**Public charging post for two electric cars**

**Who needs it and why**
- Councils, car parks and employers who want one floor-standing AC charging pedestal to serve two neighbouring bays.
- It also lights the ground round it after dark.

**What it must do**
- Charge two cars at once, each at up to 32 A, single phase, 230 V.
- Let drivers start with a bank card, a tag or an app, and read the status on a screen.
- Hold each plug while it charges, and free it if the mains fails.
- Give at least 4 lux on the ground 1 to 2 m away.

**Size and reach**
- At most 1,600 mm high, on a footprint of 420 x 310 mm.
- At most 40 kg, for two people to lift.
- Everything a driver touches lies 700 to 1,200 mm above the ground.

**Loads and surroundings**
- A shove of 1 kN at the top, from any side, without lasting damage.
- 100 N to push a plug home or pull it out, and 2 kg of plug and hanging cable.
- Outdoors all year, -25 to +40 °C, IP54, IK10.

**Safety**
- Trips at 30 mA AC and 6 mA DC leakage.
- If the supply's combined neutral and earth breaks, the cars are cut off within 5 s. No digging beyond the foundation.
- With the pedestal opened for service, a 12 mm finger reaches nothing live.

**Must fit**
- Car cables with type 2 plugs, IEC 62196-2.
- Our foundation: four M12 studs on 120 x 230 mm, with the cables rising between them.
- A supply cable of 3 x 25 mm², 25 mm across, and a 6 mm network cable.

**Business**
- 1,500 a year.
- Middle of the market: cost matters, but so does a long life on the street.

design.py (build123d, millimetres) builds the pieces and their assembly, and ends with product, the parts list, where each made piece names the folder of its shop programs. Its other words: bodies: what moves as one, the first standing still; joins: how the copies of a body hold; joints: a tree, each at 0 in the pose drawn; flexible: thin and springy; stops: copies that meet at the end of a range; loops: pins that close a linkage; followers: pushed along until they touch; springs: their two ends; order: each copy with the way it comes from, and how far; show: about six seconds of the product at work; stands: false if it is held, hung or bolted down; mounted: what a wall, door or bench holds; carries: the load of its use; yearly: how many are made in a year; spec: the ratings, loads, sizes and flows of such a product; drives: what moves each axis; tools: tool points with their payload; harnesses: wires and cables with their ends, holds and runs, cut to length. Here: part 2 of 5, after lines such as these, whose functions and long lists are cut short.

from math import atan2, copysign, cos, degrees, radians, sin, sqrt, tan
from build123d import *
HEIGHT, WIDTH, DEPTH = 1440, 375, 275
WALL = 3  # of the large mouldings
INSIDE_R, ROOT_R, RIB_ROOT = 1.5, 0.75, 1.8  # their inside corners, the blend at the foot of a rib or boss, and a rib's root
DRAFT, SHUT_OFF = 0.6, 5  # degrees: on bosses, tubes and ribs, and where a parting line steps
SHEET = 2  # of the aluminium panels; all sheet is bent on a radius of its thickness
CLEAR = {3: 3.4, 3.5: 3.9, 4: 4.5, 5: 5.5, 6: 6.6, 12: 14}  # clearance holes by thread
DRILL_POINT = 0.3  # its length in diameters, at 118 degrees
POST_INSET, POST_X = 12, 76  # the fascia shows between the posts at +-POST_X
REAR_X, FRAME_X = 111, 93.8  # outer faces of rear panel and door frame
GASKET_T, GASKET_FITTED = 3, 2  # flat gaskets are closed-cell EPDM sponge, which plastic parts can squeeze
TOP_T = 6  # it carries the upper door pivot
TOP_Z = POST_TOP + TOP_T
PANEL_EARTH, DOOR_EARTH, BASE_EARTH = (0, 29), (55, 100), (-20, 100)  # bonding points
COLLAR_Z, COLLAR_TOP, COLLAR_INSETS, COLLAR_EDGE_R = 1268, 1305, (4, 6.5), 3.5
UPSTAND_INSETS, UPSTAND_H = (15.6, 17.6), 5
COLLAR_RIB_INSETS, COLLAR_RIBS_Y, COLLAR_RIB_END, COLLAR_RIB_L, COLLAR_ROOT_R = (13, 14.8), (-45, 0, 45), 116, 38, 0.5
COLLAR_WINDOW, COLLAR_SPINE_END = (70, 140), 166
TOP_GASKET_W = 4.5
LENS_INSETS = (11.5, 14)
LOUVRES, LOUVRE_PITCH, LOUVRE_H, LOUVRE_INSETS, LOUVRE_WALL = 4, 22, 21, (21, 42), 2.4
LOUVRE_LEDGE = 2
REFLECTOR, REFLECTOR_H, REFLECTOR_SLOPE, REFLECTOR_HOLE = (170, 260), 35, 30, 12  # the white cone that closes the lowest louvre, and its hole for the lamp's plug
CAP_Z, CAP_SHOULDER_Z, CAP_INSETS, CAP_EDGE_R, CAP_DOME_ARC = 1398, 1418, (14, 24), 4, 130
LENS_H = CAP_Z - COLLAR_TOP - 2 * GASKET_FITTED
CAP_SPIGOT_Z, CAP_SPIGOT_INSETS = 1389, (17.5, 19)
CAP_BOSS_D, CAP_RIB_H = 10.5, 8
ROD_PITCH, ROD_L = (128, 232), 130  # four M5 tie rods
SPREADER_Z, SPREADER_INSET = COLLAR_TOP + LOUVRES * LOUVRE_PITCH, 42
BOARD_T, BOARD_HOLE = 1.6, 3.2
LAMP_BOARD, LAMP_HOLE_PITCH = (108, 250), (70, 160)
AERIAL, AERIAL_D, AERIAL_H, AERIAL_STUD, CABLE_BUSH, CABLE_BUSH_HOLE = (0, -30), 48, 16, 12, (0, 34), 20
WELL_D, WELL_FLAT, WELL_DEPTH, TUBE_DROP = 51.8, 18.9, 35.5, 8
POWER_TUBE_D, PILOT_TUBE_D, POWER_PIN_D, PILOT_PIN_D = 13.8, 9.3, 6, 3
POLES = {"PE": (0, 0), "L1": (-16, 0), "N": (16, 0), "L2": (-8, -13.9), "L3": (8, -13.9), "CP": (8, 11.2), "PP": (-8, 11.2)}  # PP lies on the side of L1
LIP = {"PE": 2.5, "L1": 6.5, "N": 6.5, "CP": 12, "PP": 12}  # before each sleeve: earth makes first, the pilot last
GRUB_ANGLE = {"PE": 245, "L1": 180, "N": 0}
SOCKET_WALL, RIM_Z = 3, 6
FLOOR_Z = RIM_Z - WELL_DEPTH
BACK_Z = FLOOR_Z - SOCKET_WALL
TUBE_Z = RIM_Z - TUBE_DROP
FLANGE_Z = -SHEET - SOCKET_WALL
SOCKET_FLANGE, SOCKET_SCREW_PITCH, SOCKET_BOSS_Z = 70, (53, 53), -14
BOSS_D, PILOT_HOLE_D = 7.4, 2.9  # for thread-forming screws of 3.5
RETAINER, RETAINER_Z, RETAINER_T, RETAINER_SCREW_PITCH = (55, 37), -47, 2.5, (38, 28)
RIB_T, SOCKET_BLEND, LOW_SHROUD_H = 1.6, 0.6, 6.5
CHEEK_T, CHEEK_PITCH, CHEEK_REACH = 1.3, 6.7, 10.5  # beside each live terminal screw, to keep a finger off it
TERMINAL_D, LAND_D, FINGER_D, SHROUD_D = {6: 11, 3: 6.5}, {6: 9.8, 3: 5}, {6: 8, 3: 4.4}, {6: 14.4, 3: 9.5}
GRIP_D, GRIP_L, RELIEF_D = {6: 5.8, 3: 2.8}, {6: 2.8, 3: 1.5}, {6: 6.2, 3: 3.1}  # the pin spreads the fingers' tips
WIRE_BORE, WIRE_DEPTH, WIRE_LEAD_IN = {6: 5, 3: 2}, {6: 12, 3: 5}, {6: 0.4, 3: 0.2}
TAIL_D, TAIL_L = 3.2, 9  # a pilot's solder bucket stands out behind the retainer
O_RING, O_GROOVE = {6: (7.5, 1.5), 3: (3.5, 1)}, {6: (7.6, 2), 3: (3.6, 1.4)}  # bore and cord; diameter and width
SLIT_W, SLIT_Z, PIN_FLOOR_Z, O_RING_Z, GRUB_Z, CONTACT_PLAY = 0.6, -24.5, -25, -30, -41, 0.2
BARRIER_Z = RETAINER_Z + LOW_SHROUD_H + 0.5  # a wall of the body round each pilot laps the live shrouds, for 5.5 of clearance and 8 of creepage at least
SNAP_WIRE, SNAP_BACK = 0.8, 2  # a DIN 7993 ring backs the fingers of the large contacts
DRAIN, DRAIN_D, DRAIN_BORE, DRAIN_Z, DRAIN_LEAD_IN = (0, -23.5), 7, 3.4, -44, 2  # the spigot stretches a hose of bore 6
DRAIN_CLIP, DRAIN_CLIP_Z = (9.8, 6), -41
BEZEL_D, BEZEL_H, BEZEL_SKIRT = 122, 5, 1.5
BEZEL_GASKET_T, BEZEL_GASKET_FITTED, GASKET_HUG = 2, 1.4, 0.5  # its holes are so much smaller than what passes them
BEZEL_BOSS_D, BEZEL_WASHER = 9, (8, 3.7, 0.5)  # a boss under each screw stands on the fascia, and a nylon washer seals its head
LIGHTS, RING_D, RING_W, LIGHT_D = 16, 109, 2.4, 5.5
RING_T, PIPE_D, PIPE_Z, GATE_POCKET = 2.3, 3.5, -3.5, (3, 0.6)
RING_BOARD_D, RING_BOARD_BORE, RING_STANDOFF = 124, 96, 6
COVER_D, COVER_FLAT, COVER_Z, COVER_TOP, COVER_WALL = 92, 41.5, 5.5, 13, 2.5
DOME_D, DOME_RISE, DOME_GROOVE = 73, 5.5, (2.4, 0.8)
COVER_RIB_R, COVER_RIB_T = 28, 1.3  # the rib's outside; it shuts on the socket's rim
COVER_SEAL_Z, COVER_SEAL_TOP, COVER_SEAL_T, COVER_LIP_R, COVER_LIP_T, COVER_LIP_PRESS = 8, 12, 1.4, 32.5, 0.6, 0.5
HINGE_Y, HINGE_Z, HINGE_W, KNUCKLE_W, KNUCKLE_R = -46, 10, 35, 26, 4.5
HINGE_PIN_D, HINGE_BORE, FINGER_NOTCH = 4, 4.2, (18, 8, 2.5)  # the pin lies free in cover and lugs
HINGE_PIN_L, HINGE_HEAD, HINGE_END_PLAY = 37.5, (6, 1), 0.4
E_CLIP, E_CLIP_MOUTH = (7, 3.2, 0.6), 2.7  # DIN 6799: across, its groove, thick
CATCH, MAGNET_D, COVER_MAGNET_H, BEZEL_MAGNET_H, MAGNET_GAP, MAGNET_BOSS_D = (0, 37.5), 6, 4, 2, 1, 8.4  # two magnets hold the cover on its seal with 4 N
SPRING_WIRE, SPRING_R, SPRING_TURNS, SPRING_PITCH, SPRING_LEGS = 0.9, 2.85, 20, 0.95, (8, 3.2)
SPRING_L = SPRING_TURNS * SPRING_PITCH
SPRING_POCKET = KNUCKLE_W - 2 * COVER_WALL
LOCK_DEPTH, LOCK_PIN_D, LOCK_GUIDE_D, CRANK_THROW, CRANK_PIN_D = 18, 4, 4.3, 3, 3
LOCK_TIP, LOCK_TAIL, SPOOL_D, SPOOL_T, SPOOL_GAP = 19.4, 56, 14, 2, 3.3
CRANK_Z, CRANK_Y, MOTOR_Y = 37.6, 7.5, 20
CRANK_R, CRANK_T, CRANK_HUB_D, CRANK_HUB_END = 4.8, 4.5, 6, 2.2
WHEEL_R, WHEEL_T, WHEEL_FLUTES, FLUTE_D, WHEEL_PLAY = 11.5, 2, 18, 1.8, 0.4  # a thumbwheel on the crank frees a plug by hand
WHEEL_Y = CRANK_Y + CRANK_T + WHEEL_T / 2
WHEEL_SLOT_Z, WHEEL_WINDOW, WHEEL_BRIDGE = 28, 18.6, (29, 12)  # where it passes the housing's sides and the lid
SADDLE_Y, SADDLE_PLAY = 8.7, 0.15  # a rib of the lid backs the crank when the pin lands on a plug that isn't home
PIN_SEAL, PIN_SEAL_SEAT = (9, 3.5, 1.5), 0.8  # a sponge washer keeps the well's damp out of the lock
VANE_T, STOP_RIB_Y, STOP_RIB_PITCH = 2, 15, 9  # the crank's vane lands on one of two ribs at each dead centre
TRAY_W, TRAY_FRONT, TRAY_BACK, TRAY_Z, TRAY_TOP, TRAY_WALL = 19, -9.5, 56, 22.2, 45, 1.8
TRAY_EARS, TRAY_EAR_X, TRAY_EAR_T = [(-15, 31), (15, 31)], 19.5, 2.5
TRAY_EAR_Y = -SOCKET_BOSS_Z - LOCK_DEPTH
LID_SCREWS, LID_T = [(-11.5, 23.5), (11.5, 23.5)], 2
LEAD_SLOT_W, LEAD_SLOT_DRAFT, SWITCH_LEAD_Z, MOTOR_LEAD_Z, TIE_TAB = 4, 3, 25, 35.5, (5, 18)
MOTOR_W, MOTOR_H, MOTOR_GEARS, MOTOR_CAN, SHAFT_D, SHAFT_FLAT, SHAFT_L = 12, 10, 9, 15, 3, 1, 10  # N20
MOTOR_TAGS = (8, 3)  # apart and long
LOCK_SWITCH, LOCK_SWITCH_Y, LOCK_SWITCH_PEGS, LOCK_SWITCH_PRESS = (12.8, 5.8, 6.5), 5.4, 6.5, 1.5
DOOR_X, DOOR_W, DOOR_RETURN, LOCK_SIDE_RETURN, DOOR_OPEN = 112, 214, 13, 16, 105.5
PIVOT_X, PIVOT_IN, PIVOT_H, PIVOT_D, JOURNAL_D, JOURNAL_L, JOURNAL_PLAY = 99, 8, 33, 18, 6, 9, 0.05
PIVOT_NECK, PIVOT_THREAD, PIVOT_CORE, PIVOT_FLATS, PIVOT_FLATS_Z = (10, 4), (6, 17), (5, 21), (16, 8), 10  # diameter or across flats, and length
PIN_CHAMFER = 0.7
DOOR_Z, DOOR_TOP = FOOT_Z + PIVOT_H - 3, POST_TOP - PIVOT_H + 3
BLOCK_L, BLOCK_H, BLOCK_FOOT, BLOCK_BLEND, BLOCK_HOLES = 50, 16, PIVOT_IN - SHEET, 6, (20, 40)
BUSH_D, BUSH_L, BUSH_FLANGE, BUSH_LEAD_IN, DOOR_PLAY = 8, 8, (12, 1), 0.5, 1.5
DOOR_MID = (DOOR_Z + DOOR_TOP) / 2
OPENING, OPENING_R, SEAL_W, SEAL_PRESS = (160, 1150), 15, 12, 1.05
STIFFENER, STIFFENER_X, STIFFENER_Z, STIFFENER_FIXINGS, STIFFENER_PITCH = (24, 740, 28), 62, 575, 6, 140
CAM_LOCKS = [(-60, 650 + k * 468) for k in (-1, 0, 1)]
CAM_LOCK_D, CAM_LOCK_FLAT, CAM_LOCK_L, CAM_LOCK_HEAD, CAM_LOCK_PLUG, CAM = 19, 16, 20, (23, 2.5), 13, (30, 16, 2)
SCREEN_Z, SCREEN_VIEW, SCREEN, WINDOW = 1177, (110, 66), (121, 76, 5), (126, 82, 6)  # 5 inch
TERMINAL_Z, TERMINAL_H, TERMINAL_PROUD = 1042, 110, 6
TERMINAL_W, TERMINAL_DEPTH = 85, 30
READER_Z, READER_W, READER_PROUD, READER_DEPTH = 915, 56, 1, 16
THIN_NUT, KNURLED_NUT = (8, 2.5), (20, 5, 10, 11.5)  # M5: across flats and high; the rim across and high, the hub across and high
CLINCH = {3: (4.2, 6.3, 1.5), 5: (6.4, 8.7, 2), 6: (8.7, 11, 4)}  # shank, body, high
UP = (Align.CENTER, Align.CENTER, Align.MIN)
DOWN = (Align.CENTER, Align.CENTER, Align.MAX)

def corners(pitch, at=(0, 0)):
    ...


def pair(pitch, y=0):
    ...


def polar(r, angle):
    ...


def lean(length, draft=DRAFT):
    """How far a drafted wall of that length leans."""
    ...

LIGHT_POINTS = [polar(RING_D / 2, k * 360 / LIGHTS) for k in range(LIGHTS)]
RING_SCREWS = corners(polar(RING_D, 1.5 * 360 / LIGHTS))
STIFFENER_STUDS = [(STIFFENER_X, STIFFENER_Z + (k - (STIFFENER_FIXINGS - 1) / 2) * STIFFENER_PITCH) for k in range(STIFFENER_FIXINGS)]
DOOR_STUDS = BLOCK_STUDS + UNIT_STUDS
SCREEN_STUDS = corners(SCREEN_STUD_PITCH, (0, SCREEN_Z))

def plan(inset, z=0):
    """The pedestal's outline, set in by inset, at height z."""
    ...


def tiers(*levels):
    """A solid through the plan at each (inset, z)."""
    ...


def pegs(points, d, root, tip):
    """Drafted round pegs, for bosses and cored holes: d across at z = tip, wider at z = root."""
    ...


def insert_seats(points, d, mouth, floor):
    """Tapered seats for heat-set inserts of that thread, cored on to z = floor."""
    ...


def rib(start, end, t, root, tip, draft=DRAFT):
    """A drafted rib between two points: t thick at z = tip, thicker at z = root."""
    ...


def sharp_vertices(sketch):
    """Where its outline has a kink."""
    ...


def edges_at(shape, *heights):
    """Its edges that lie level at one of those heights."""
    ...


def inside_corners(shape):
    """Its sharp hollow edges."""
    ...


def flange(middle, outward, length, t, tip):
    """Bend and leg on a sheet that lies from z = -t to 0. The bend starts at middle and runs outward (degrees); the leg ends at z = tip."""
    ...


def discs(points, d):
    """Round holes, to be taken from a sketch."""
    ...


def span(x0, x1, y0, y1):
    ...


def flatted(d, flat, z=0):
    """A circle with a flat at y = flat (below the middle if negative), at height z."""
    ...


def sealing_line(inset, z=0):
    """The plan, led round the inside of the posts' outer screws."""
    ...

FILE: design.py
def make_collar():
    """z = 0 is the deck that the lens stands on. The nuts under its bosses close the head, and stand on the top plate."""
    low, high = COLLAR_INSETS
    rim, seat = COLLAR_Z - COLLAR_TOP, TOP_Z + THIN_NUT[1] - COLLAR_TOP
    press, rods = TOP_Z + GASKET_FITTED - COLLAR_TOP, corners(ROD_PITCH)
    with BuildPart() as deck:
        extrude(plan(LENS_INSETS[0]), amount=-WALL)
        for dam, seal, k, mode in zip(UPSTAND_INSETS, COLLAR_RIB_INSETS, (1, -1), (Mode.ADD, Mode.SUBTRACT)):  # a dam inside the lens, and a rib that presses the top gasket
            extrude(plan(dam), amount=UPSTAND_H, taper=2 * k, mode=mode)
            extrude(sealing_line(seal, -WALL), amount=press + WALL, taper=2 * k, mode=mode)
        add([rib((k * (COLLAR_WINDOW[0] / 2 + WALL), y), (k * COLLAR_RIB_END, y), RIB_T, -WALL, press + 1) for k in (-1, 1) for y in COLLAR_RIBS_Y])
        add([rib((0, k * (COLLAR_WINDOW[1] / 2 + WALL)), (0, k * COLLAR_SPINE_END), RIB_T, -WALL, press + 1) for k in (-1, 1)])
        add([rib((x, y), (x, y + copysign(COLLAR_RIB_L, y)), RIB_T, -WALL, press + 1) for x, y in rods])
        add(pegs(rods, 10, -WALL, seat))
        fillet(edges_at(inside_corners(deck), -WALL, 0), COLLAR_ROOT_R)
    with BuildPart() as collar:
        add(tiers((low, rim), (high, 0)))
        fillet(edges_at(collar, 0), COLLAR_EDGE_R)
        add(tiers((low + WALL, rim), (high + WALL - 0.2, -WALL)), mode=Mode.SUBTRACT)
        fillet(edges_at(collar, -WALL), INSIDE_R)
        add(deck.part)
        add(pegs(rods, 5.8, seat, 0), mode=Mode.SUBTRACT)
        with BuildSketch():
            RectangleRounded(*COLLAR_WINDOW, 20)
        extrude(amount=-WALL, mode=Mode.SUBTRACT)
    return collar.part


def lens_gasket(outer, inner):
    with BuildPart() as gasket:
        with BuildSketch():
            add(plan(outer))
            add(plan(inner), mode=Mode.SUBTRACT)
        extrude(amount=GASKET_T)
    return gasket.part


def make_top_gasket():
    """On the top plate's rim, under the collar's rib."""
    with BuildPart() as gasket:
        with BuildSketch() as outline:
            add(sealing_line(POST_INSET))
            add(sealing_line(POST_INSET + TOP_GASKET_W), mode=Mode.SUBTRACT)
            fillet(sharp_vertices(outline), INSIDE_R)
        extrude(amount=GASKET_T)
    return gasket.part


def make_collar_gasket():
    return lens_gasket(LENS_INSETS[0] - 0.5, UPSTAND_INSETS[0] - COLLAR_ROOT_R)


def make_cap_gasket():
    return lens_gasket(LENS_INSETS[1], CAP_SPIGOT_INSETS[0] - ROOT_R / 2)


def make_lens():
    low, high = LENS_INSETS
    with BuildPart() as lens:
        add(tiers((low, 0), (high, LENS_H)))
        add(tiers((low + WALL, 0), (high + WALL, LENS_H)), mode=Mode.SUBTRACT)
    return lens.part


def closed_louvre():
    """A sloping blade round a deck, on four spacers which stand on what is below at z = 0."""
    low, high = LOUVRE_INSETS
    edge, top, across = LOUVRE_PITCH - LOUVRE_H, LOUVRE_PITCH, LOUVRE_WALL * sqrt(2)
    with BuildPart() as louvre:
        add(tiers((low, edge), (low + 0.1, edge + 1.2), (high, top)))
        fillet(edges_at(louvre, top), INSIDE_R + LOUVRE_WALL)
        add(tiers((low + across - 1.2, edge), (high + across - LOUVRE_WALL, top - LOUVRE_WALL)), mode=Mode.SUBTRACT)
        fillet(edges_at(louvre, top - LOUVRE_WALL), INSIDE_R)
        add(pegs(corners(ROD_PITCH), 9.5, top - LOUVRE_WALL, 0))
        fillet(inside_corners(louvre), ROOT_R)
        add(pegs(corners(ROD_PITCH), 5.8, 0, top), mode=Mode.SUBTRACT)
    return louvre.part


def make_louvre():
    with BuildPart() as louvre:
        add(closed_louvre())
        with BuildSketch(Plane.XY.offset(LOUVRE_PITCH)) as opening:
            add(plan(LOUVRE_INSETS[1] + LOUVRE_LEDGE))
            for x, y in corners(ROD_PITCH):  # an ear for each rod
                SlotCenterPoint((1.1 * x, 1.1 * y), (x, y), 13, mode=Mode.SUBTRACT)
            fillet(sharp_vertices(opening), INSIDE_R)
        extrude(amount=-LOUVRE_WALL, mode=Mode.SUBTRACT)
    return louvre.part


def make_reflector_louvre():
    """The lowest louvre. Its deck rises to a cone that throws the light out between the others; it is bare plastic, as the aerial lies under it."""
    wide, long = REFLECTOR
    with BuildPart() as reflector:
        add(closed_louvre())
        for wall, mode in ((0, Mode.ADD), (LOUVRE_WALL, Mode.SUBTRACT)):
            foot, less = LOUVRE_PITCH - wall, 2 * lean(wall, REFLECTOR_SLOPE / 2)
            with BuildSketch(Plane.XY.offset(foot)):
                SlotOverall(long - less, wide - less, rotation=90)
            extrude(amount=REFLECTOR_H, taper=90 - REFLECTOR_SLOPE, mode=mode)
            fillet(edges_at(reflector, foot + REFLECTOR_H), INSIDE_R + LOUVRE_WALL - wall)
        with Locations(CABLE_BUSH):
            Hole(REFLECTOR_HOLE / 2)
    return reflector.part


def crown(inset, z, top):
    """The cap's dome, from the plan at z to its top: a cosine, which flattens toward the rim."""
    shares = (1, 0.8, 0.6, 0.4, 0.2, 0.04)
    rises = [cos(radians(CAP_DOME_ARC * share)) - cos(radians(CAP_DOME_ARC)) for share in shares]
    with BuildPart() as dome:
        for share, rise in zip(shares, rises):
            with BuildSketch(Plane.XY.offset(z + (top - z) * rise / rises[-1])):
                add(plan(inset))
                scale(by=share)
        loft()
    return dome.part


def make_cap():
    """z = 0 is the ledge that bears on the lens."""
    low, high = CAP_INSETS
    outer, inner = CAP_SPIGOT_INSETS
    spigot, shoulder, top, boss = CAP_SPIGOT_Z - CAP_Z, CAP_SHOULDER_Z - CAP_Z, HEIGHT - CAP_Z, SPREADER_Z + SHEET - CAP_Z
    rods, knee, roof = corners(ROD_PITCH), 4, shoulder - WALL
    with BuildPart() as room:
        add(tiers((inner - 0.1, spigot), (inner + 0.1, knee), (high + 1.7, roof)))
        add(crown(high + 1.7, roof, top - WALL))
        fillet(edges_at(room, knee, roof), INSIDE_R)
        for x, y in rods:  # two ribs lead each rod's pull to the ledge
            add([rib((x, y), end, RIB_T, top, roof - CAP_RIB_H) for end in ((copysign(DEPTH / 2, x), y), (x, copysign(WIDTH / 2, y)))], mode=Mode.SUBTRACT)
        add(pegs(rods, CAP_BOSS_D, top, boss), mode=Mode.SUBTRACT)
    with BuildPart() as cap:
        add(tiers((low, 0), (low + lean(0.8), 0.8), (high, shoulder)))
        add(crown(high, shoulder, top))
        fillet(edges_at(cap, shoulder), CAP_EDGE_R)
        add(tiers((outer + 0.2, spigot), (outer, 0)))
        fillet(inside_corners(cap), ROOT_R / 2)
        add(room.part, mode=Mode.SUBTRACT)
        fillet(inside_corners(cap), ROOT_R)
        add(insert_seats(rods, 5, boss, shoulder + 2.5), mode=Mode.SUBTRACT)
    return cap.part


def make_heat_spreader():
    with BuildPart() as plate:
        with BuildSketch():
            add(plan(SPREADER_INSET))
            add(discs(corners(ROD_PITCH), 6), mode=Mode.SUBTRACT)
            add(discs(corners(LAMP_HOLE_PITCH), CLINCH[3][0]), mode=Mode.SUBTRACT)
        extrude(amount=SHEET)
    return plate.part


def bare_board(size, holes):
    with BuildPart() as board:
        with BuildSketch():
            RectangleRounded(*size, 3)
            add(discs(holes, BOARD_HOLE), mode=Mode.SUBTRACT)
        extrude(amount=BOARD_T)
    return board.part


def make_lamp_board():
    return bare_board(LAMP_BOARD, corners(LAMP_HOLE_PITCH))


def make_aerial():
    with BuildPart() as aerial:
        Cylinder(AERIAL_D / 2, AERIAL_H, align=UP)
        fillet(aerial.edges().group_by(Axis.Z)[-1], 6)
        Cylinder(6, AERIAL_STUD, align=DOWN)
    return aerial.part


def make_cable_bush():
    """Snaps into the top plate and guards the lamp's leads from its edge."""
    r, end = CABLE_BUSH_HOLE / 2 - 0.05, -TOP_T - 4
    with BuildPart() as bush:
        with BuildSketch(Plane.XZ):
            Polygon((r - 1, end), (r - 0.3, end), (r + 0.5, -TOP_T - 0.1), (r, -TOP_T - 0.1), (r, 0), (r + 2, 0), (r + 1.5, 1.5), (r - 0.5, 1.5), (r - 1, 1), align=None)
        revolve(axis=Axis.Z)
        with Locations(*[Rot(0, 0, turn) for turn in (0, 60, 120)]):
            Box(3 * r, 1.5, -end, align=DOWN, mode=Mode.SUBTRACT)
    return bush.part


# ---------------------------------------------------------------- Socket

def barrel(grow, root, tip):
    """The well's outline, grown by grow at z = root, and drafted narrower toward z = tip."""
    with BuildPart() as solid:
        loft([flatted(WELL_D + 2 * g, WELL_FLAT + g, z) for g, z in ((grow, root), (grow - lean(tip - root), tip))], ruled=True)
    return solid.part


def pin_of(name):
    return POWER_PIN_D if name in ("PE", "N", "L1", "L2", "L3") else PILOT_PIN_D


def mouth_z(name):
    """Where a contact's fingers end."""
    return TUBE_Z - LIP[name] - 2 * CONTACT_PLAY


def wire_z(name):
    """Where its wire enters."""
    return RETAINER_Z if name in GRUB_ANGLE else RETAINER_Z - TAIL_L


def make_socket_body():
    screws, stems = corners(SOCKET_SCREW_PITCH), corners(RETAINER_SCREW_PITCH)
    with BuildPart() as body:
        with BuildSketch(Plane.XY.offset(-SHEET)):
            RectangleRounded(SOCKET_FLANGE, SOCKET_FLANGE, 8.5)
        extrude(amount=-SOCKET_WALL)
        add(barrel(SOCKET_WALL + 0.2, FLANGE_Z, BACK_Z))
        add(pegs(screws, BOSS_D, FLANGE_Z, SOCKET_BOSS_Z))
        fillet(inside_corners(body), ROOT_R)
        for x, y in screws:  # ribs lead the cable's pull from the barrel to the screws
            add(rib((x / 2, y / 2), (x, y), RIB_T, FLANGE_Z, SOCKET_BOSS_Z + 1))
        add(barrel(SOCKET_WALL + 0.2, -SHEET, RIM_Z))
        add(barrel(lean(WELL_DEPTH) / 2, RIM_Z, FLOOR_Z), mode=Mode.SUBTRACT)  # the type 2 well
        add([pegs([point], (POWER_TUBE_D if pin_of(name) == POWER_PIN_D else PILOT_TUBE_D) - lean(TUBE_Z - FLOOR_Z), FLOOR_Z, TUBE_Z) for name, point in POLES.items()])
        fillet(edges_at(body, FLOOR_Z), SOCKET_BLEND)
        for name, point in POLES.items():
            pin = pin_of(name)
            if name in LIP:
                lip = TUBE_Z - LIP[name]
                if pin == PILOT_PIN_D:  # the barrier against L1 and N
                    add(pegs([point], SHROUD_D[pin], BACK_Z, BARRIER_Z))
                    add(pegs([point], TERMINAL_D[pin] + 0.3, BARRIER_Z, BACK_Z), mode=Mode.SUBTRACT)
                add(pegs([point], LAND_D[pin] + CONTACT_PLAY - 2 * lean(lip - O_RING_Z), BACK_Z, lip), mode=Mode.SUBTRACT)
                add(pegs([point], pin + 0.6, TUBE_Z, lip), mode=Mode.SUBTRACT)
                with Locations((*point, TUBE_Z)):  # lead-ins for the pin and for the O-ring
                    Cone(pin / 2, pin / 2 + 1.2, 1.2, align=DOWN, mode=Mode.SUBTRACT)
                with Locations((*point, BACK_Z)):
                    Cone(LAND_D[pin] / 2 + 0.4, LAND_D[pin] / 2, 1.1, align=UP, mode=Mode.SUBTRACT)
            else:  # L2 and L3 are blind on a single phase
                add(pegs([point], FINGER_D[pin], TUBE_Z, FLOOR_Z), mode=Mode.SUBTRACT)
        add(pegs(TRAY_EARS, BOSS_D, FLANGE_Z, SOCKET_BOSS_Z))
        add(pegs(screws, PILOT_HOLE_D - 0.1, -SHEET, SOCKET_BOSS_Z + 2), mode=Mode.SUBTRACT)
        add(pegs(TRAY_EARS, PILOT_HOLE_D - 0.1, SOCKET_BOSS_Z, FLANGE_Z), mode=Mode.SUBTRACT)
        add(pegs(stems, BOSS_D, BACK_Z, RETAINER_Z))
        add(rib(*stems[:2], RIB_T, BACK_Z, BACK_Z - 4))
        add(pegs(stems, PILOT_HOLE_D - 0.2, RETAINER_Z, BACK_Z), mode=Mode.SUBTRACT)
        add(pegs([DRAIN], DRAIN_D, BACK_Z, DRAIN_Z + DRAIN_LEAD_IN))
        with Locations((*DRAIN, DRAIN_Z)):
            Cone(DRAIN_D / 2 - 0.7, DRAIN_D / 2, DRAIN_LEAD_IN, align=UP)
        add(pegs([DRAIN], DRAIN_BORE, FLOOR_Z + SOCKET_BLEND, DRAIN_Z), mode=Mode.SUBTRACT)
        with Locations(Location((0, WELL_FLAT - 1, -LOCK_DEPTH), (-90, 0, 0))):
            Cylinder(LOCK_GUIDE_D / 2, 2 * SOCKET_WALL, align=UP, mode=Mode.SUBTRACT)  # guides the lock pin
    return body.part


def sleeve_outside(name):
    """A contact's outline as (radius, z), from its mouth to its wire end."""
    pin, mouth, shoulder = pin_of(name), mouth_z(name), BACK_Z - CONTACT_PLAY
    finger, land, terminal = FINGER_D[pin] / 2, LAND_D[pin] / 2, TERMINAL_D[pin] / 2
    tail = [] if name in GRUB_ANGLE else [(TAIL_D / 2, RETAINER_Z), (TAIL_D / 2, wire_z(name) + 0.1), (TAIL_D / 2 - 0.1, wire_z(name))]
    return [(finger - 0.2, mouth), (finger, mouth - 0.2), (finger, PIN_FLOOR_Z), (land, PIN_FLOOR_Z - 2), (land, shoulder),
            (terminal, shoulder), (terminal, RETAINER_Z + 0.3), (terminal - 0.3, RETAINER_Z), *tail]


def sleeve_inside(name):
    """Its bore, from the mouth inward: a lead-in, the band that grips the pin, and a relief."""
    pin, mouth = pin_of(name), mouth_z(name)
    grip, relief, band = GRIP_D[pin] / 2, RELIEF_D[pin] / 2, mouth - GRIP_L[pin]
    return [(pin / 2 + 0.25, mouth), (grip, mouth - 0.8), (grip, band), (relief, band - 1), (relief, PIN_FLOOR_Z), (grip, PIN_FLOOR_Z)]


def sleeve(name):
    """Four sprung fingers round the plug's pin, a groove for the O-ring, and a terminal that the retainer traps."""
    pin, mouth, end = pin_of(name), mouth_z(name), wire_z(name)
    (groove, groove_w), wire, wire_floor = O_GROOVE[pin], WIRE_BORE[pin], end + WIRE_DEPTH[pin]
    with BuildPart() as contact:
        with BuildSketch(Plane.XZ):
            Polygon(*sleeve_inside(name), (0, PIN_FLOOR_Z - DRILL_POINT * GRIP_D[pin]), (0, wire_floor + DRILL_POINT * wire), (wire / 2, wire_floor), (wire / 2, end + WIRE_LEAD_IN[pin]),
                    (wire / 2 + WIRE_LEAD_IN[pin], end), *reversed(sleeve_outside(name)), align=None)
            add(span(groove / 2, LAND_D[pin], O_RING_Z - groove_w / 2, O_RING_Z + groove_w / 2), mode=Mode.SUBTRACT)
            if name in GRUB_ANGLE:
                with Locations((FINGER_D[pin] / 2 + 0.1, mouth - SNAP_BACK)):
                    Circle(SNAP_WIRE / 2 + 0.1, mode=Mode.SUBTRACT)
        revolve(axis=Axis.Z)
        with Locations(*[Location((0, 0, mouth), (0, 0, turn)) for turn in (0, 90)]):
            Box(TERMINAL_D[pin], SLIT_W, mouth - SLIT_Z, align=DOWN, mode=Mode.SUBTRACT)
        if name in GRUB_ANGLE:
            with Locations(Location((0, 0, GRUB_Z), (0, 90, 0))):
                Cylinder(2, TERMINAL_D[pin], align=UP, mode=Mode.SUBTRACT)  # tapped M4
    return contact.part


def make_earth_contact():
    return sleeve("PE")


def make_power_contact():
    return sleeve("L1")


def make_pilot_contact():
    return sleeve("CP")


def make_contact_spring():
    with BuildPart() as ring:
        Torus(FINGER_D[POWER_PIN_D] / 2, SNAP_WIRE / 2, major_angle=330, rotation=(0, 0, 15))
    return ring.part


def make_contact_retainer():
    """The live terminals are shrouded up to the socket's back; earth and pilots sit in low rings, and the body's barriers come down to the pilots' rings."""
    tops = {name: BACK_Z - CONTACT_PLAY if name in ("L1", "N") else RETAINER_Z + LOW_SHROUD_H for name in LIP}
    with BuildPart() as retainer:
        with BuildSketch(Plane.XY.offset(RETAINER_Z)):
            RectangleRounded(*RETAINER, 5)
            add(discs(corners(RETAINER_SCREW_PITCH), CLEAR[3.5]), mode=Mode.SUBTRACT)
        extrude(amount=-RETAINER_T)
        add([pegs([POLES[name]], SHROUD_D[pin_of(name)], RETAINER_Z, top) for name, top in tops.items()])
        fillet(inside_corners(retainer), SOCKET_BLEND)
        for name in ("L1", "N"):
            x, y = POLES[name]
            add([rib((x, y + aside), (x + copysign(CHEEK_REACH, x), y + aside), CHEEK_T, RETAINER_Z, tops[name]) for aside, _ in pair(CHEEK_PITCH)])
        for name, top in tops.items():
            add(pegs([POLES[name]], TERMINAL_D[pin_of(name)] + 0.3, top, RETAINER_Z), mode=Mode.SUBTRACT)
            with Locations((*POLES[name], RETAINER_Z)):  # a funnel for the wire
                Cone(TERMINAL_D[pin_of(name)] / 2 - 0.6, TERMINAL_D[pin_of(name)] / 2 - 1.4, RETAINER_T, align=DOWN, mode=Mode.SUBTRACT)
        for name, angle in GRUB_ANGLE.items():  # a slot for each terminal screw, which keeps its contact from turning
            with BuildSketch(Plane((*POLES[name], 0), x_dir=polar(1, angle + 90), z_dir=polar(1, angle))):
                Polygon((-2.1, GRUB_Z - 3), (2.1, GRUB_Z - 3), (2.5, BACK_Z), (-2.5, BACK_Z), align=None)
            extrude(amount=SHROUD_D[POWER_PIN_D] / 2 + 0.5, mode=Mode.SUBTRACT)
    return retainer.part


def make_drain_clip():
    """A spring band, with its ears toward -y."""
    across, wide = DRAIN_CLIP
    with BuildPart() as clip:
        with BuildSketch():
            Circle(across / 2)
            with PolarLocations(across / 2, 2, start_angle=240, angular_range=120):
                Rectangle(8, 0.6)
        extrude(amount=wide)
        add(pegs([(0, 0)], DRAIN_D, BACK_Z - DRAIN_CLIP_Z, DRAIN_Z + DRAIN_LEAD_IN - DRAIN_CLIP_Z), mode=Mode.SUBTRACT)  # drawn with the hose's wall that it squeezes
    return clip.part


def beaded_ring(play=0):
    """The light ring's face, with a bead at each light; it narrows inward."""
    half, bead, floor = RING_W / 2 + play, LIGHT_D / 2 + play, BEZEL_H - RING_T
    with BuildPart() as ring:
        with BuildSketch(Plane.XZ):
            with Locations((RING_D / 2, 0)):
                Polygon((0.05 - half, floor), (half - 0.05, floor), (half, BEZEL_H), (-half, BEZEL_H), align=None)
        revolve(axis=Axis.Z)
        with Locations(*[(x, y, floor) for x, y in LIGHT_POINTS]):
            Cone(bead - 0.05, bead, RING_T, align=UP)
    return ring.part


def make_socket_bezel():
    lug_r, lug_t = KNUCKLE_R - 0.5, (HINGE_W - KNUCKLE_W) / 2 - 0.3
    with BuildPart() as bezel:
        Cone(BEZEL_D / 2, BEZEL_D / 2 - 0.2, BEZEL_H, align=UP)
        fillet(bezel.edges().group_by(Axis.Z)[-1], 2)
        Cylinder(BEZEL_D / 2 - BEZEL_SKIRT, BEZEL_GASKET_FITTED, align=UP, mode=Mode.SUBTRACT)
        add(pegs(corners(SOCKET_SCREW_PITCH), BEZEL_BOSS_D, BEZEL_GASKET_FITTED, 0))
        fillet(inside_corners(bezel), SOCKET_BLEND)
        add(beaded_ring(0.08), mode=Mode.SUBTRACT)
        pocket_d, pocket = GATE_POCKET  # takes what is left of the light ring's gate
        add(pegs([((RING_D + LIGHT_D - pocket_d) / 2 + pocket, 0)], pocket_d, BEZEL_H, BEZEL_H - RING_T), mode=Mode.SUBTRACT)
        add(barrel(SOCKET_WALL + 0.45, 0, BEZEL_H), mode=Mode.SUBTRACT)
        add(pegs([CATCH], MAGNET_D + 0.1, BEZEL_H, BEZEL_H - BEZEL_MAGNET_H), mode=Mode.SUBTRACT)
        with BuildSketch():
            add(discs(corners(SOCKET_SCREW_PITCH), CLEAR[3.5]))
            add(discs(LIGHT_POINTS, CLEAR[4]))
            add(discs([(-SPRING_L / 2, HINGE_Y + SPRING_R - 0.15)], SPRING_WIRE + 0.3))  # takes the spring's fixed leg
        extrude(amount=BEZEL_H, mode=Mode.SUBTRACT)
        for x, y in pair(HINGE_W - lug_t, HINGE_Y):
            with BuildPart() as lug:
                with BuildSketch(Pos(x, y, BEZEL_H)):
                    Rectangle(lug_t, 2 * lug_r)
                extrude(amount=HINGE_Z + lug_r - BEZEL_H, taper=DRAFT)
                fillet(lug.edges().group_by(Axis.Z)[-1].filter_by(Axis.X), lug_r - 0.3)
        with Locations(Location((0, HINGE_Y, HINGE_Z), (0, 90, 0))):
            Cylinder(HINGE_BORE / 2, HINGE_W + 1, mode=Mode.SUBTRACT)
    return bezel.part


def make_light_ring():
    with BuildPart() as ring:
        add(beaded_ring())
        add(pegs(LIGHT_POINTS, PIPE_D, BEZEL_H - RING_T, PIPE_Z))  # a light pipe to each LED
    return ring.part


def make_bezel_gasket():
    with BuildPart() as gasket:
        with BuildSketch():
            Circle(BEZEL_D / 2 - BEZEL_SKIRT - SOCKET_BLEND)
            add(flatted(WELL_D + 2 * SOCKET_WALL - GASKET_HUG, WELL_FLAT + SOCKET_WALL - GASKET_HUG / 2), mode=Mode.SUBTRACT)
            add(discs(LIGHT_POINTS, PIPE_D - GASKET_HUG), mode=Mode.SUBTRACT)
            add(discs(corners(SOCKET_SCREW_PITCH), BEZEL_BOSS_D), mode=Mode.SUBTRACT)
        extrude(amount=BEZEL_GASKET_T)
    return gasket.part


def make_ring_board():
    with BuildPart() as board:
        with BuildSketch():
            Circle(RING_BOARD_D / 2)
            Circle(RING_BOARD_BORE / 2, mode=Mode.SUBTRACT)
            add(discs(RING_SCREWS, BOARD_HOLE), mode=Mode.SUBTRACT)
        extrude(amount=BOARD_T)
    return board.part


def cover_shell(wall):
    """The cover's outside, or with a wall the room inside it."""
    ball = (DOME_D ** 2 / 4 + DOME_RISE ** 2) / (2 * DOME_RISE)
    top = COVER_TOP - wall
    with BuildPart() as shell:
        with Locations((0, 0, COVER_TOP + DOME_RISE - ball)):
            Sphere(ball - wall)
        split(bisect_by=Plane.XY.offset(top))
        with BuildPart() as skirt:
            loft([flatted(COVER_D - 2 * inset, inset - COVER_FLAT, z) for inset, z in ((wall, COVER_Z), (wall + 0.3, top))], ruled=True)
            fillet(skirt.edges().group_by(Axis.Z)[-1], 3 - wall)
    return shell.part


def make_socket_cover():
    hinge = Plane((0, HINGE_Y, HINGE_Z), x_dir=(0, 1, 0), z_dir=(1, 0, 0))
    coil, leg, roof, catch = SPRING_R + SPRING_WIRE / 2, SPRING_LEGS[1], COVER_TOP + DOME_RISE, BEZEL_H + MAGNET_GAP
    with BuildPart() as room:
        add(cover_shell(COVER_WALL))
        with BuildSketch(Plane.XZ):  # the rib that carries the seal
            Polygon((COVER_RIB_R - COVER_RIB_T, RIM_Z), (COVER_RIB_R, RIM_Z), (COVER_RIB_R + lean(roof - RIM_Z), roof), (COVER_RIB_R - COVER_RIB_T - lean(roof - RIM_Z), roof), align=None)
        revolve(axis=Axis.Z, mode=Mode.SUBTRACT)
        add(pegs([CATCH], MAGNET_BOSS_D, COVER_TOP, catch), mode=Mode.SUBTRACT)
    with BuildPart() as knuckle:
        with BuildSketch(hinge):
            Circle(KNUCKLE_R)
            Polygon((-KNUCKLE_R, 0), (0, -KNUCKLE_R), (KNUCKLE_R + 2, -KNUCKLE_R), (KNUCKLE_R + 2, 1), (KNUCKLE_R, KNUCKLE_R), (0, KNUCKLE_R), align=None)
        extrude(amount=KNUCKLE_W / 2, both=True)
        with BuildSketch(Plane.XZ):  # its ends are drafted both ways from the pin
            with Locations((KNUCKLE_W / 2, HINGE_Z)):
                Polygon((0, 0), (-lean(HINGE_Z), -HINGE_Z), (1, -HINGE_Z), (1, HINGE_Z), (-lean(HINGE_Z), HINGE_Z), align=None)
            mirror(about=Plane.YZ)
        extrude(amount=COVER_D, dir=(0, -1, 0), mode=Mode.SUBTRACT)
    with BuildPart() as cover:
        add(cover_shell(0))
        with BuildSketch(Plane.XZ):  # the groove round the dome
            with Locations(((DOME_D + DOME_GROOVE[0]) / 2 + 0.2, COVER_TOP)):
                Trapezoid(*DOME_GROOVE, 60, rotation=180, align=(Align.CENTER, Align.MIN))
        revolve(axis=Axis.Z, mode=Mode.SUBTRACT)
        add(knuckle.part)
        add(room.part, mode=Mode.SUBTRACT)
        add(pegs([CATCH], MAGNET_D + 0.1, catch, catch + COVER_MAGNET_H), mode=Mode.SUBTRACT)
        with BuildPart(mode=Mode.SUBTRACT):  # the spring's pocket; its leg bears on the upper wall
            with BuildSketch(hinge):
                Polygon((-KNUCKLE_R - 1, -KNUCKLE_R - 1), (coil + 0.5, -KNUCKLE_R - 1), (coil + 0.3, 1), (coil, leg - 1), (coil, leg + 0.3), (0, leg + 0.3), (0, 0),
                        (-KNUCKLE_R - 1, 0), align=None)
                Circle(leg + 0.3)
            extrude(amount=KNUCKLE_W / 2, both=True)
            add(rib((0, HINGE_Y - 10), (0, HINGE_Y + 10), SPRING_POCKET, 0, HINGE_Z + leg + 1), mode=Mode.INTERSECT)
        with Locations(hinge.location):
            Cylinder(HINGE_BORE / 2, HINGE_W, mode=Mode.SUBTRACT)
        with BuildSketch(Pos(0, COVER_D / 2, COVER_Z)):  # finger notch
            Rectangle(*FINGER_NOTCH[:2])
        extrude(amount=FINGER_NOTCH[2], taper=SHUT_OFF, mode=Mode.SUBTRACT)
    return cover.part


def make_cover_seal():
    """A band on the cover's rib, with a lip that spring and magnets press onto the bezel."""
    tip, slant = BEZEL_H - COVER_LIP_PRESS, COVER_LIP_T * sqrt(2)
    low, high = (COVER_RIB_R + lean(z - RIM_Z) + 0.03 for z in (COVER_SEAL_Z, COVER_SEAL_TOP))
    with BuildPart() as seal:
        with BuildSketch(Plane.XZ):
            Polygon((low, COVER_SEAL_Z), (COVER_LIP_R - slant, tip), (COVER_LIP_R, tip), (COVER_LIP_R, tip + 0.3), (low + COVER_SEAL_T, COVER_SEAL_Z),
                    (low + COVER_SEAL_T - 0.1, COVER_SEAL_TOP), (high, COVER_SEAL_TOP), align=None)
        revolve(axis=Axis.Z)
    return seal.part


def make_hinge_pin():
    """z = 0 is the underside of its head; a groove behind the far lug takes the clip."""
    (head, head_h), (_, groove, clip_t) = HINGE_HEAD, E_CLIP
    with BuildPart() as pin:
        add(make_rod(HINGE_PIN_D, HINGE_PIN_L))
        Cylinder(head / 2, head_h, align=DOWN)
        chamfer(pin.edges().group_by(Axis.Z)[0], 0.3)
        with Locations((0, 0, HINGE_W + HINGE_END_PLAY)):
            add(make_tube(head, groove, clip_t + 0.05), mode=Mode.SUBTRACT)
    return pin.part


def make_hinge_clip():
    """Its mouth is toward -y."""
    with BuildPart() as clip:
        add(make_tube(*E_CLIP))
        extrude(span(-E_CLIP_MOUTH / 2, E_CLIP_MOUTH / 2, -E_CLIP[0], 0), amount=E_CLIP[2], mode=Mode.SUBTRACT)
    return clip.part


def make_cover_spring():
    """A torsion spring along z, its fixed leg toward -y."""
    with BuildPart() as spring:
        with BuildLine() as path:
            coil = Helix(SPRING_PITCH, SPRING_L, SPRING_R)
        with BuildSketch(Plane(coil @ 0, z_dir=coil % 0)):
            Circle(SPRING_WIRE / 2)
        sweep(path=path.line, is_frenet=True)
        for end, leg, k in zip(spring.faces().filter_by(GeomType.PLANE).sort_by(Axis.Z), SPRING_LEGS, (-1, 1)):
            extrude(end, amount=leg, dir=(0, k, 0))
    return spring.part


# ---------------------------------------------------------------- Plug lock

def make_lock_pin():
    """Drawn withdrawn. The crank's pin runs between its two collars."""
    groove = CRANK_Z + CRANK_THROW
    with BuildPart() as pin:
        with Locations((0, 0, LOCK_TIP)):
            Cylinder(LOCK_PIN_D / 2, LOCK_TAIL - LOCK_TIP, align=UP)
        chamfer(pin.edges().filter_by(GeomType.CIRCLE), PIN_CHAMFER)
        with Locations(*[(0, 0, groove + k * (SPOOL_GAP + SPOOL_T) / 2) for k in (-1, 1)]):
            Cylinder(SPOOL_D / 2, SPOOL_T)
    return pin.part


def make_lock_crank():
    """On the motor's axis: z = 0 is the motor's front, the pin lies toward +y and the stop vane toward +x."""
    face = MOTOR_Y - CRANK_Y
    wheel = face - CRANK_T
    with BuildPart() as crank:
        add(pegs([(0, 0)], 2 * WHEEL_R, wheel, wheel - WHEEL_T))
        add(pegs([polar(WHEEL_R + 0.2, (k + 0.5) * 360 / WHEEL_FLUTES) for k in range(WHEEL_FLUTES)], FLUTE_D, wheel - WHEEL_T, wheel), mode=Mode.SUBTRACT)
        add(pegs([(0, 0)], 2 * CRANK_R, wheel, face))
        add(pegs([(0, 0)], CRANK_HUB_D, wheel, CRANK_HUB_END))
        add(rib((0, 0), (CRANK_R + 1.5, 0), VANE_T, wheel, CRANK_HUB_END))
        with Locations((0, CRANK_THROW, face)):
            Cylinder(CRANK_PIN_D / 2, CRANK_Y - LOCK_PIN_D / 2 - 0.5, align=UP)
        extrude(flatted(SHAFT_D - 0.04, SHAFT_FLAT - 0.02), amount=SHAFT_L, mode=Mode.SUBTRACT)
    return crank.part


def make_lock_pin_seal():
    across, bore, thick = PIN_SEAL
    with BuildPart() as seal:
        with BuildSketch():
            Circle(across / 2)
            Circle(bore / 2, mode=Mode.SUBTRACT)
        extrude(amount=-thick)
    return seal.part


def tray_outline(inset, z):
    with BuildSketch(Pos(0, (TRAY_FRONT + TRAY_BACK) / 2, z)) as outline:
        RectangleRounded(TRAY_W - 2 * inset, TRAY_BACK - TRAY_FRONT - 2 * inset, 3 - inset)
    return outline.sketch

def housing_slots():
    """Where the thumbwheel and the leads of switch and motor leave the housing."""
    return [rib(*pair(TRAY_W + 4, WHEEL_Y), WHEEL_T + 2 * WHEEL_PLAY, TRAY_TOP, WHEEL_SLOT_Z, LEAD_SLOT_DRAFT),
            rib((TRAY_W / 2 - TRAY_WALL - 1.5, LOCK_SWITCH_Y), (TRAY_W / 2 + 2, LOCK_SWITCH_Y), LEAD_SLOT_W, TRAY_TOP, SWITCH_LEAD_Z, LEAD_SLOT_DRAFT),
            rib((0, TRAY_BACK - TRAY_WALL - 1), (0, TRAY_BACK + 1.5), MOTOR_W - 1, TRAY_TOP, MOTOR_LEAD_Z, LEAD_SLOT_DRAFT)]


def make_lock_housing():
    floor, flare = TRAY_Z + TRAY_WALL, lean(TRAY_TOP - TRAY_Z)
    motor_back, bed, cradle = MOTOR_Y + MOTOR_GEARS + MOTOR_CAN, CRANK_Z - MOTOR_H / 2, CRANK_Z + 3
    stop = CRANK_Z - VANE_T / 2 - lean(MOTOR_Y - STOP_RIB_Y - CRANK_HUB_END)
    with BuildPart() as tray:
        loft([tray_outline(0, TRAY_Z), tray_outline(-flare, TRAY_TOP)], ruled=True)
        for x, z in TRAY_EARS:  # an ear on each side, stiffened by a gusset at the rim
            side = copysign(1, x)
            with BuildSketch(Plane.YZ):  # its seat is flat; a slide forms it with the hole
                Polygon((TRAY_EAR_Y, z - 4.5), (TRAY_EAR_Y + TRAY_EAR_T - lean(7.8), z - 4.5), (TRAY_EAR_Y + TRAY_EAR_T + lean(TRAY_TOP - z - 3.3), TRAY_TOP), (TRAY_EAR_Y, TRAY_TOP), align=None)
            extrude(amount=TRAY_EAR_X, dir=(side, 0, 0))
            with BuildSketch(Plane.XY.offset(TRAY_TOP)):
                Polygon((0, TRAY_EAR_Y), (side * TRAY_EAR_X, TRAY_EAR_Y), (side * TRAY_EAR_X, TRAY_EAR_Y + 3), (0, TRAY_EAR_Y + 8), align=None)
            extrude(amount=TRAY_WALL, dir=(0, 0, -1))
        add(pegs(LID_SCREWS, 6, TRAY_TOP, TRAY_TOP - 9))
        loft([tray_outline(TRAY_WALL, floor), tray_outline(TRAY_WALL - flare, TRAY_TOP)], ruled=True, mode=Mode.SUBTRACT)
        add(pegs(LID_SCREWS, 2.3, TRAY_TOP, TRAY_TOP - 9), mode=Mode.SUBTRACT)
        add([rib((x, y), (x, MOTOR_Y - 0.8), RIB_T, floor, stop) for x, y in pair(STOP_RIB_PITCH, STOP_RIB_Y)])
        # Four notched ribs cradle the motor: (middle, width and floor of the notch)
        for y, wide, low in ((MOTOR_Y - 0.8, 4.2, CRANK_Z - 2.1), (MOTOR_Y + MOTOR_GEARS - 0.5, MOTOR_W, bed), (motor_back - 4, MOTOR_W, bed), (motor_back + 0.8, 10, CRANK_Z - 3)):
            with BuildPart():
                with BuildSketch(Pos(0, y, floor)):
                    Rectangle(TRAY_W - TRAY_WALL, 1.8)
                extrude(amount=cradle - floor, taper=DRAFT)
                with BuildSketch(Plane.XZ.offset(-y)):
                    Polygon((-wide / 2, low), (wide / 2, low), (wide / 2 + flare, TRAY_TOP), (-wide / 2 - flare, TRAY_TOP), align=None)
                extrude(amount=2, both=True, mode=Mode.SUBTRACT)
        add(housing_slots(), mode=Mode.SUBTRACT)
        with Locations(*[Location((x, TRAY_EAR_Y, z), (90, 0, 0)) for x, z in TRAY_EARS]):
            Cylinder(CLEAR[3.5] / 2, 3 * TRAY_EAR_T, mode=Mode.SUBTRACT)
        with BuildSketch(Pos(0, LOCK_SWITCH_Y + LOCK_SWITCH[1] / 2 + 0.9, floor)):  # a rib backs the switch
            Rectangle(TRAY_W - TRAY_WALL, 1.8)
        extrude(amount=LOCK_SWITCH[2] - 1, taper=DRAFT)
        extrude(discs(pair(LOCK_SWITCH_PEGS, LOCK_SWITCH_Y), 2.2), amount=floor, mode=Mode.SUBTRACT)
        extrude(discs([(0, 0)], LOCK_PIN_D + 0.8), amount=floor, mode=Mode.SUBTRACT)
        add(pegs([(0, 0)], PIN_SEAL[0] + 0.2, TRAY_Z, TRAY_Z + PIN_SEAL_SEAT), mode=Mode.SUBTRACT)
    return tray.part


def make_lock_lid():
    flare, (tab_w, tab_l) = lean(TRAY_TOP - TRAY_Z), TIE_TAB
    with BuildPart() as lid:
        with BuildSketch(Plane.XY.offset(TRAY_TOP)):
            add(tray_outline(-flare, 0))
            add(discs(LID_SCREWS, 7))
            with Locations((0, WHEEL_Y)):
                RectangleRounded(*WHEEL_BRIDGE, 3)
                RectangleRounded(WHEEL_WINDOW, WHEEL_T + 2 * WHEEL_PLAY, WHEEL_PLAY, mode=Mode.SUBTRACT)
            add(discs(LID_SCREWS, 3.2), mode=Mode.SUBTRACT)
            add(span(-tab_w / 2, tab_w / 2, TRAY_BACK, TRAY_BACK + tab_l))  # the socket's signal wires are tied to this tab
            with Locations((0, TRAY_BACK + tab_l)):
                SlotOverall(tab_w + 4, 3)
        extrude(amount=LID_T)
        with BuildSketch(Plane.XY.offset(TRAY_TOP)):  # a spigot at each end sets the lid in the housing
            add(tray_outline(TRAY_WALL - flare + 0.1, 0))
            add(span(3.2 - TRAY_W / 2, TRAY_W / 2 - 3.2, TRAY_FRONT + 3.2, TRAY_BACK - 3.2), mode=Mode.SUBTRACT)
            add(span(-TRAY_W, TRAY_W, -5, MOTOR_Y), mode=Mode.SUBTRACT)
            add(span(-4.5, 4.5, TRAY_FRONT, 0), mode=Mode.SUBTRACT)
        extrude(amount=-1.5)
        add(pegs([(0, 0)], LOCK_PIN_D + 4, TRAY_TOP + LID_T, TRAY_TOP + LID_T + 2))
        for y in (MOTOR_Y + MOTOR_GEARS - 0.5, MOTOR_Y + MOTOR_GEARS + MOTOR_CAN - 4):  # ribs hold the motor down, and two fingers the switch
            add(rib(*pair(MOTOR_W - 2, y), 1.2, TRAY_TOP, CRANK_Z + MOTOR_H / 2))
        add(rib(*pair(LOCK_SWITCH[0], SADDLE_Y), RIB_T, TRAY_TOP, CRANK_Z + CRANK_R + SADDLE_PLAY))
        for x, y in pair(LOCK_SWITCH[0] - 0.2, LOCK_SWITCH_Y):
            add(rib((x, y), (x, y + 6), 1.3, TRAY_TOP, TRAY_Z + TRAY_WALL + LOCK_SWITCH[2]))
        Cylinder(LOCK_GUIDE_D / 2, LOCK_TAIL, align=UP, mode=Mode.SUBTRACT)
    return lid.part


def make_lock_motor():
    end = -MOTOR_GEARS - MOTOR_CAN
    with BuildPart() as motor:
        Box(MOTOR_W, MOTOR_H, 1.5, align=DOWN)
        with Locations((0, 0, 1 - MOTOR_GEARS)):
            Box(MOTOR_W, MOTOR_H, 1, align=DOWN)
        with Locations(*[(k * (MOTOR_W / 2 - 1.1), k * (1.1 - MOTOR_H / 2), -0.5) for k in (-1, 1)]):
            Cylinder(1, MOTOR_GEARS - 1, align=DOWN)  # posts between the gearbox's plates
        with Locations((-1.8, -1.8, 0.8 - MOTOR_GEARS)):
            Cylinder(2.9, 3.2, align=UP)
        Cylinder(2, 0.8, align=UP)
        Cylinder(SHAFT_D / 2 + 0.03, 4, mode=Mode.SUBTRACT)
        with BuildSketch(Plane.XY.offset(-MOTOR_GEARS)):
            Circle(MOTOR_W / 2)
            Rectangle(MOTOR_W + 1, MOTOR_H, mode=Mode.INTERSECT)
        extrude(amount=-MOTOR_CAN)
        with Locations((0, 0, end)):
            Cylinder(2.5, 1, align=DOWN)
        with Locations(*[(x, y, end) for x, y in pair(MOTOR_TAGS[0])]):
            Box(0.4, 1.8, MOTOR_TAGS[1], align=DOWN)
    return motor.part


def make_lock_motor_shaft():
    with BuildPart() as shaft:
        with Locations((0, 0, -4.5)):
            Cylinder(SHAFT_D / 2, 5.5, align=UP)
            Cylinder(3.6, 2.8, align=UP)  # the last gear
        extrude(flatted(SHAFT_D, SHAFT_FLAT), amount=SHAFT_L)
    return shaft.part


def make_lock_switch():
    with BuildPart() as case:
        Box(*LOCK_SWITCH, align=UP)
        extrude(discs(pair(LOCK_SWITCH_PEGS), 2), amount=-1.6)
        with Locations((0, 0, LOCK_SWITCH[2])):
            Cylinder(1.05, 3.7, align=DOWN, mode=Mode.SUBTRACT)
    return case.part


def make_plunger(d, length):
    """Of a switch: z = 0 is its tip."""
    with BuildPart() as plunger:
        Cylinder(d / 2, length, align=DOWN)
        fillet(plunger.edges().group_by(Axis.Z)[-1], 0.4)
    return plunger.part


# ---------------------------------------------------------------- Door

def make_door():
    half, low, high = DOOR_W / 2 - 2 * SHEET, DOOR_Z + 2 * SHEET, DOOR_TOP - 2 * SHEET
    notch = PIVOT_X - PIVOT_IN  # the end returns stop short of the pivots
    with BuildPart() as door:
        with BuildSketch():
            add(span(-half, half, low, high))
            for z, w, h, r in ((SCREEN_Z, *SCREEN_VIEW, 2), (TERMINAL_Z, TERMINAL_W + 1, TERMINAL_H + 1, 6.5), (READER_Z, READER_W + 1, READER_W + 1, 6.5)):
                with Locations((0, z)):
                    RectangleRounded(w, h, r, mode=Mode.SUBTRACT)
            with Locations(*CAM_LOCKS):
                add(cam_lock_outline(0.2), mode=Mode.SUBTRACT)
            add(discs(DOOR_STUDS + STIFFENER_STUDS + SCREEN_STUDS, 4), mode=Mode.SUBTRACT)
            add(discs([DOOR_EARTH], 5), mode=Mode.SUBTRACT)
        extrude(amount=-SHEET)
        for x, outward, deep in ((half, 0, DOOR_RETURN), (-half, 180, LOCK_SIDE_RETURN)):
            add(flange((x, DOOR_MID), outward, high - low - 2, SHEET, -deep))
        for z, outward in ((low, -90), (high, 90)):
            add(flange(((notch - half + 1) / 2, z), outward, notch + half - 1, SHEET, -DOOR_RETURN))
    return door.part


def make_door_stiffener():
    """An angle on the door's back, between the pivots, so that the seal's pressure doesn't bow that side."""
    foot, length, leg = STIFFENER
    flat = foot - 2 * SHEET
    with BuildPart() as stiffener:
        with BuildSketch():
            Rectangle(flat, length)
            with GridLocations(0, STIFFENER_PITCH, 1, STIFFENER_FIXINGS):
                Circle(CLEAR[4] / 2, mode=Mode.SUBTRACT)
        extrude(amount=-SHEET)
        add(flange((flat / 2, 0), 0, length, SHEET, -leg))
        fillet(edges_at(stiffener, -leg).filter_by(Axis.X), 6)
    return stiffener.part


def make_door_seal():
    """A hollow sponge profile round the opening."""
    h = DOOR_X - SHEET - FRAME_X + SEAL_PRESS  # 22 high when free; drawn as the shut door squeezes it
    with BuildPart() as seal:
        for skin, mode in ((0, Mode.ADD), (2, Mode.SUBTRACT)):
            with BuildPart(mode=mode) as ring:
                with BuildSketch(Plane.XY.offset(skin)):
                    for grow, way in ((SEAL_W - skin, Mode.ADD), (skin, Mode.SUBTRACT)):
                        RectangleRounded(OPENING[0] + 2 * grow, OPENING[1] + 2 * grow, OPENING_R + grow, mode=way)
                extrude(amount=h - 2 * skin)
                fillet(ring.edges().group_by(Axis.Z)[-1], 4 - skin)
    return seal.part


def make_pivot_pin():
    """z = 0 is its foot, which an M6 screw draws onto the plate. Its neck passes the door's edge."""
    (neck, neck_l), (tap, tap_l), (core, core_l), (flats, flats_l) = PIVOT_NECK, PIVOT_THREAD, PIVOT_CORE, PIVOT_FLATS
    with BuildPart() as pin:
        Cylinder((JOURNAL_D - JOURNAL_PLAY) / 2, PIVOT_H + JOURNAL_L, align=UP)
        chamfer(pin.edges().group_by(Axis.Z)[-1], PIN_CHAMFER)
        Cylinder(neck / 2, PIVOT_H, align=UP)
        Cylinder(PIVOT_D / 2, PIVOT_H - neck_l, align=UP)
        with BuildSketch(Plane.XZ):  # tapped M6
            Polygon((0, 0), (tap / 2, 0), (tap / 2, tap_l), (core / 2, tap_l), (core / 2, core_l), (0, core_l + DRILL_POINT * core), align=None)
        revolve(axis=Axis.Z, mode=Mode.SUBTRACT)
        with Locations(*[(0, k * PIVOT_D / 2, PIVOT_FLATS_Z) for k in (-1, 1)]):
            Box(PIVOT_D, PIVOT_D - flats, flats_l, mode=Mode.SUBTRACT)  # spanner flats
    return pin.part


def pivot_block_outline():
    with BuildSketch() as outline:
        Circle(BLOCK_FOOT)
        add(span(-BLOCK_L, 0, 0, BLOCK_FOOT))
        fillet([v for v in outline.vertices() if abs(v.X + BLOCK_FOOT) < 0.01], BLOCK_BLEND)
        fillet(outline.vertices().group_by(Axis.X)[0], 1)
    return outline.sketch


def make_pivot_block():
    """About the pivot, which runs along y; its foot lies on the door's inner face."""
    with BuildPart() as block:
        with BuildSketch(Plane.XZ):
            add(pivot_block_outline())
            Circle(BUSH_D / 2, mode=Mode.SUBTRACT)
        extrude(amount=BLOCK_H / 2, both=True)
        with Locations(*[(-x, 0, BLOCK_FOOT) for x in BLOCK_HOLES]):
            Hole(CLEAR[4] / 2)
    return block.part


def make_pivot_bush():
    """As pressed into its H7 bore, for which it is sold oversize; z = 0 is the flange's seat."""
    flange_d, flange_t = BUSH_FLANGE
    with BuildPart() as bush:
        Cylinder(BUSH_D / 2, BUSH_L - flange_t, align=DOWN)
        chamfer(bush.edges().group_by(Axis.Z)[0], BUSH_LEAD_IN, lean(BUSH_LEAD_IN, 30), reference=bush.faces().filter_by(GeomType.CYLINDER)[0])
        Cylinder(flange_d / 2, flange_t, align=UP)
        Hole(JOURNAL_D / 2)
        bore, rim = bush.edges().group_by(Axis.Z)[-1].sort_by(SortBy.RADIUS)
        chamfer(bore, 0.3 * flange_t)
        fillet(rim, 0.2 * flange_t)
    return bush.part


def cam_lock_outline(play=0):
    with BuildSketch() as outline:
        Circle((CAM_LOCK_D + play) / 2)
        Rectangle(2 * CAM_LOCK_D, CAM_LOCK_FLAT + play, mode=Mode.INTERSECT)
    return outline.sketch


def make_cam_lock_barrel():
    with BuildPart() as lock:
        extrude(cam_lock_outline(), amount=-CAM_LOCK_L)
        Cylinder(CAM_LOCK_HEAD[0] / 2, CAM_LOCK_HEAD[1], align=UP)
        chamfer(lock.edges().group_by(Axis.Z)[-1], 1)
        Hole(CAM_LOCK_PLUG / 2 + 0.05)
    return lock.part
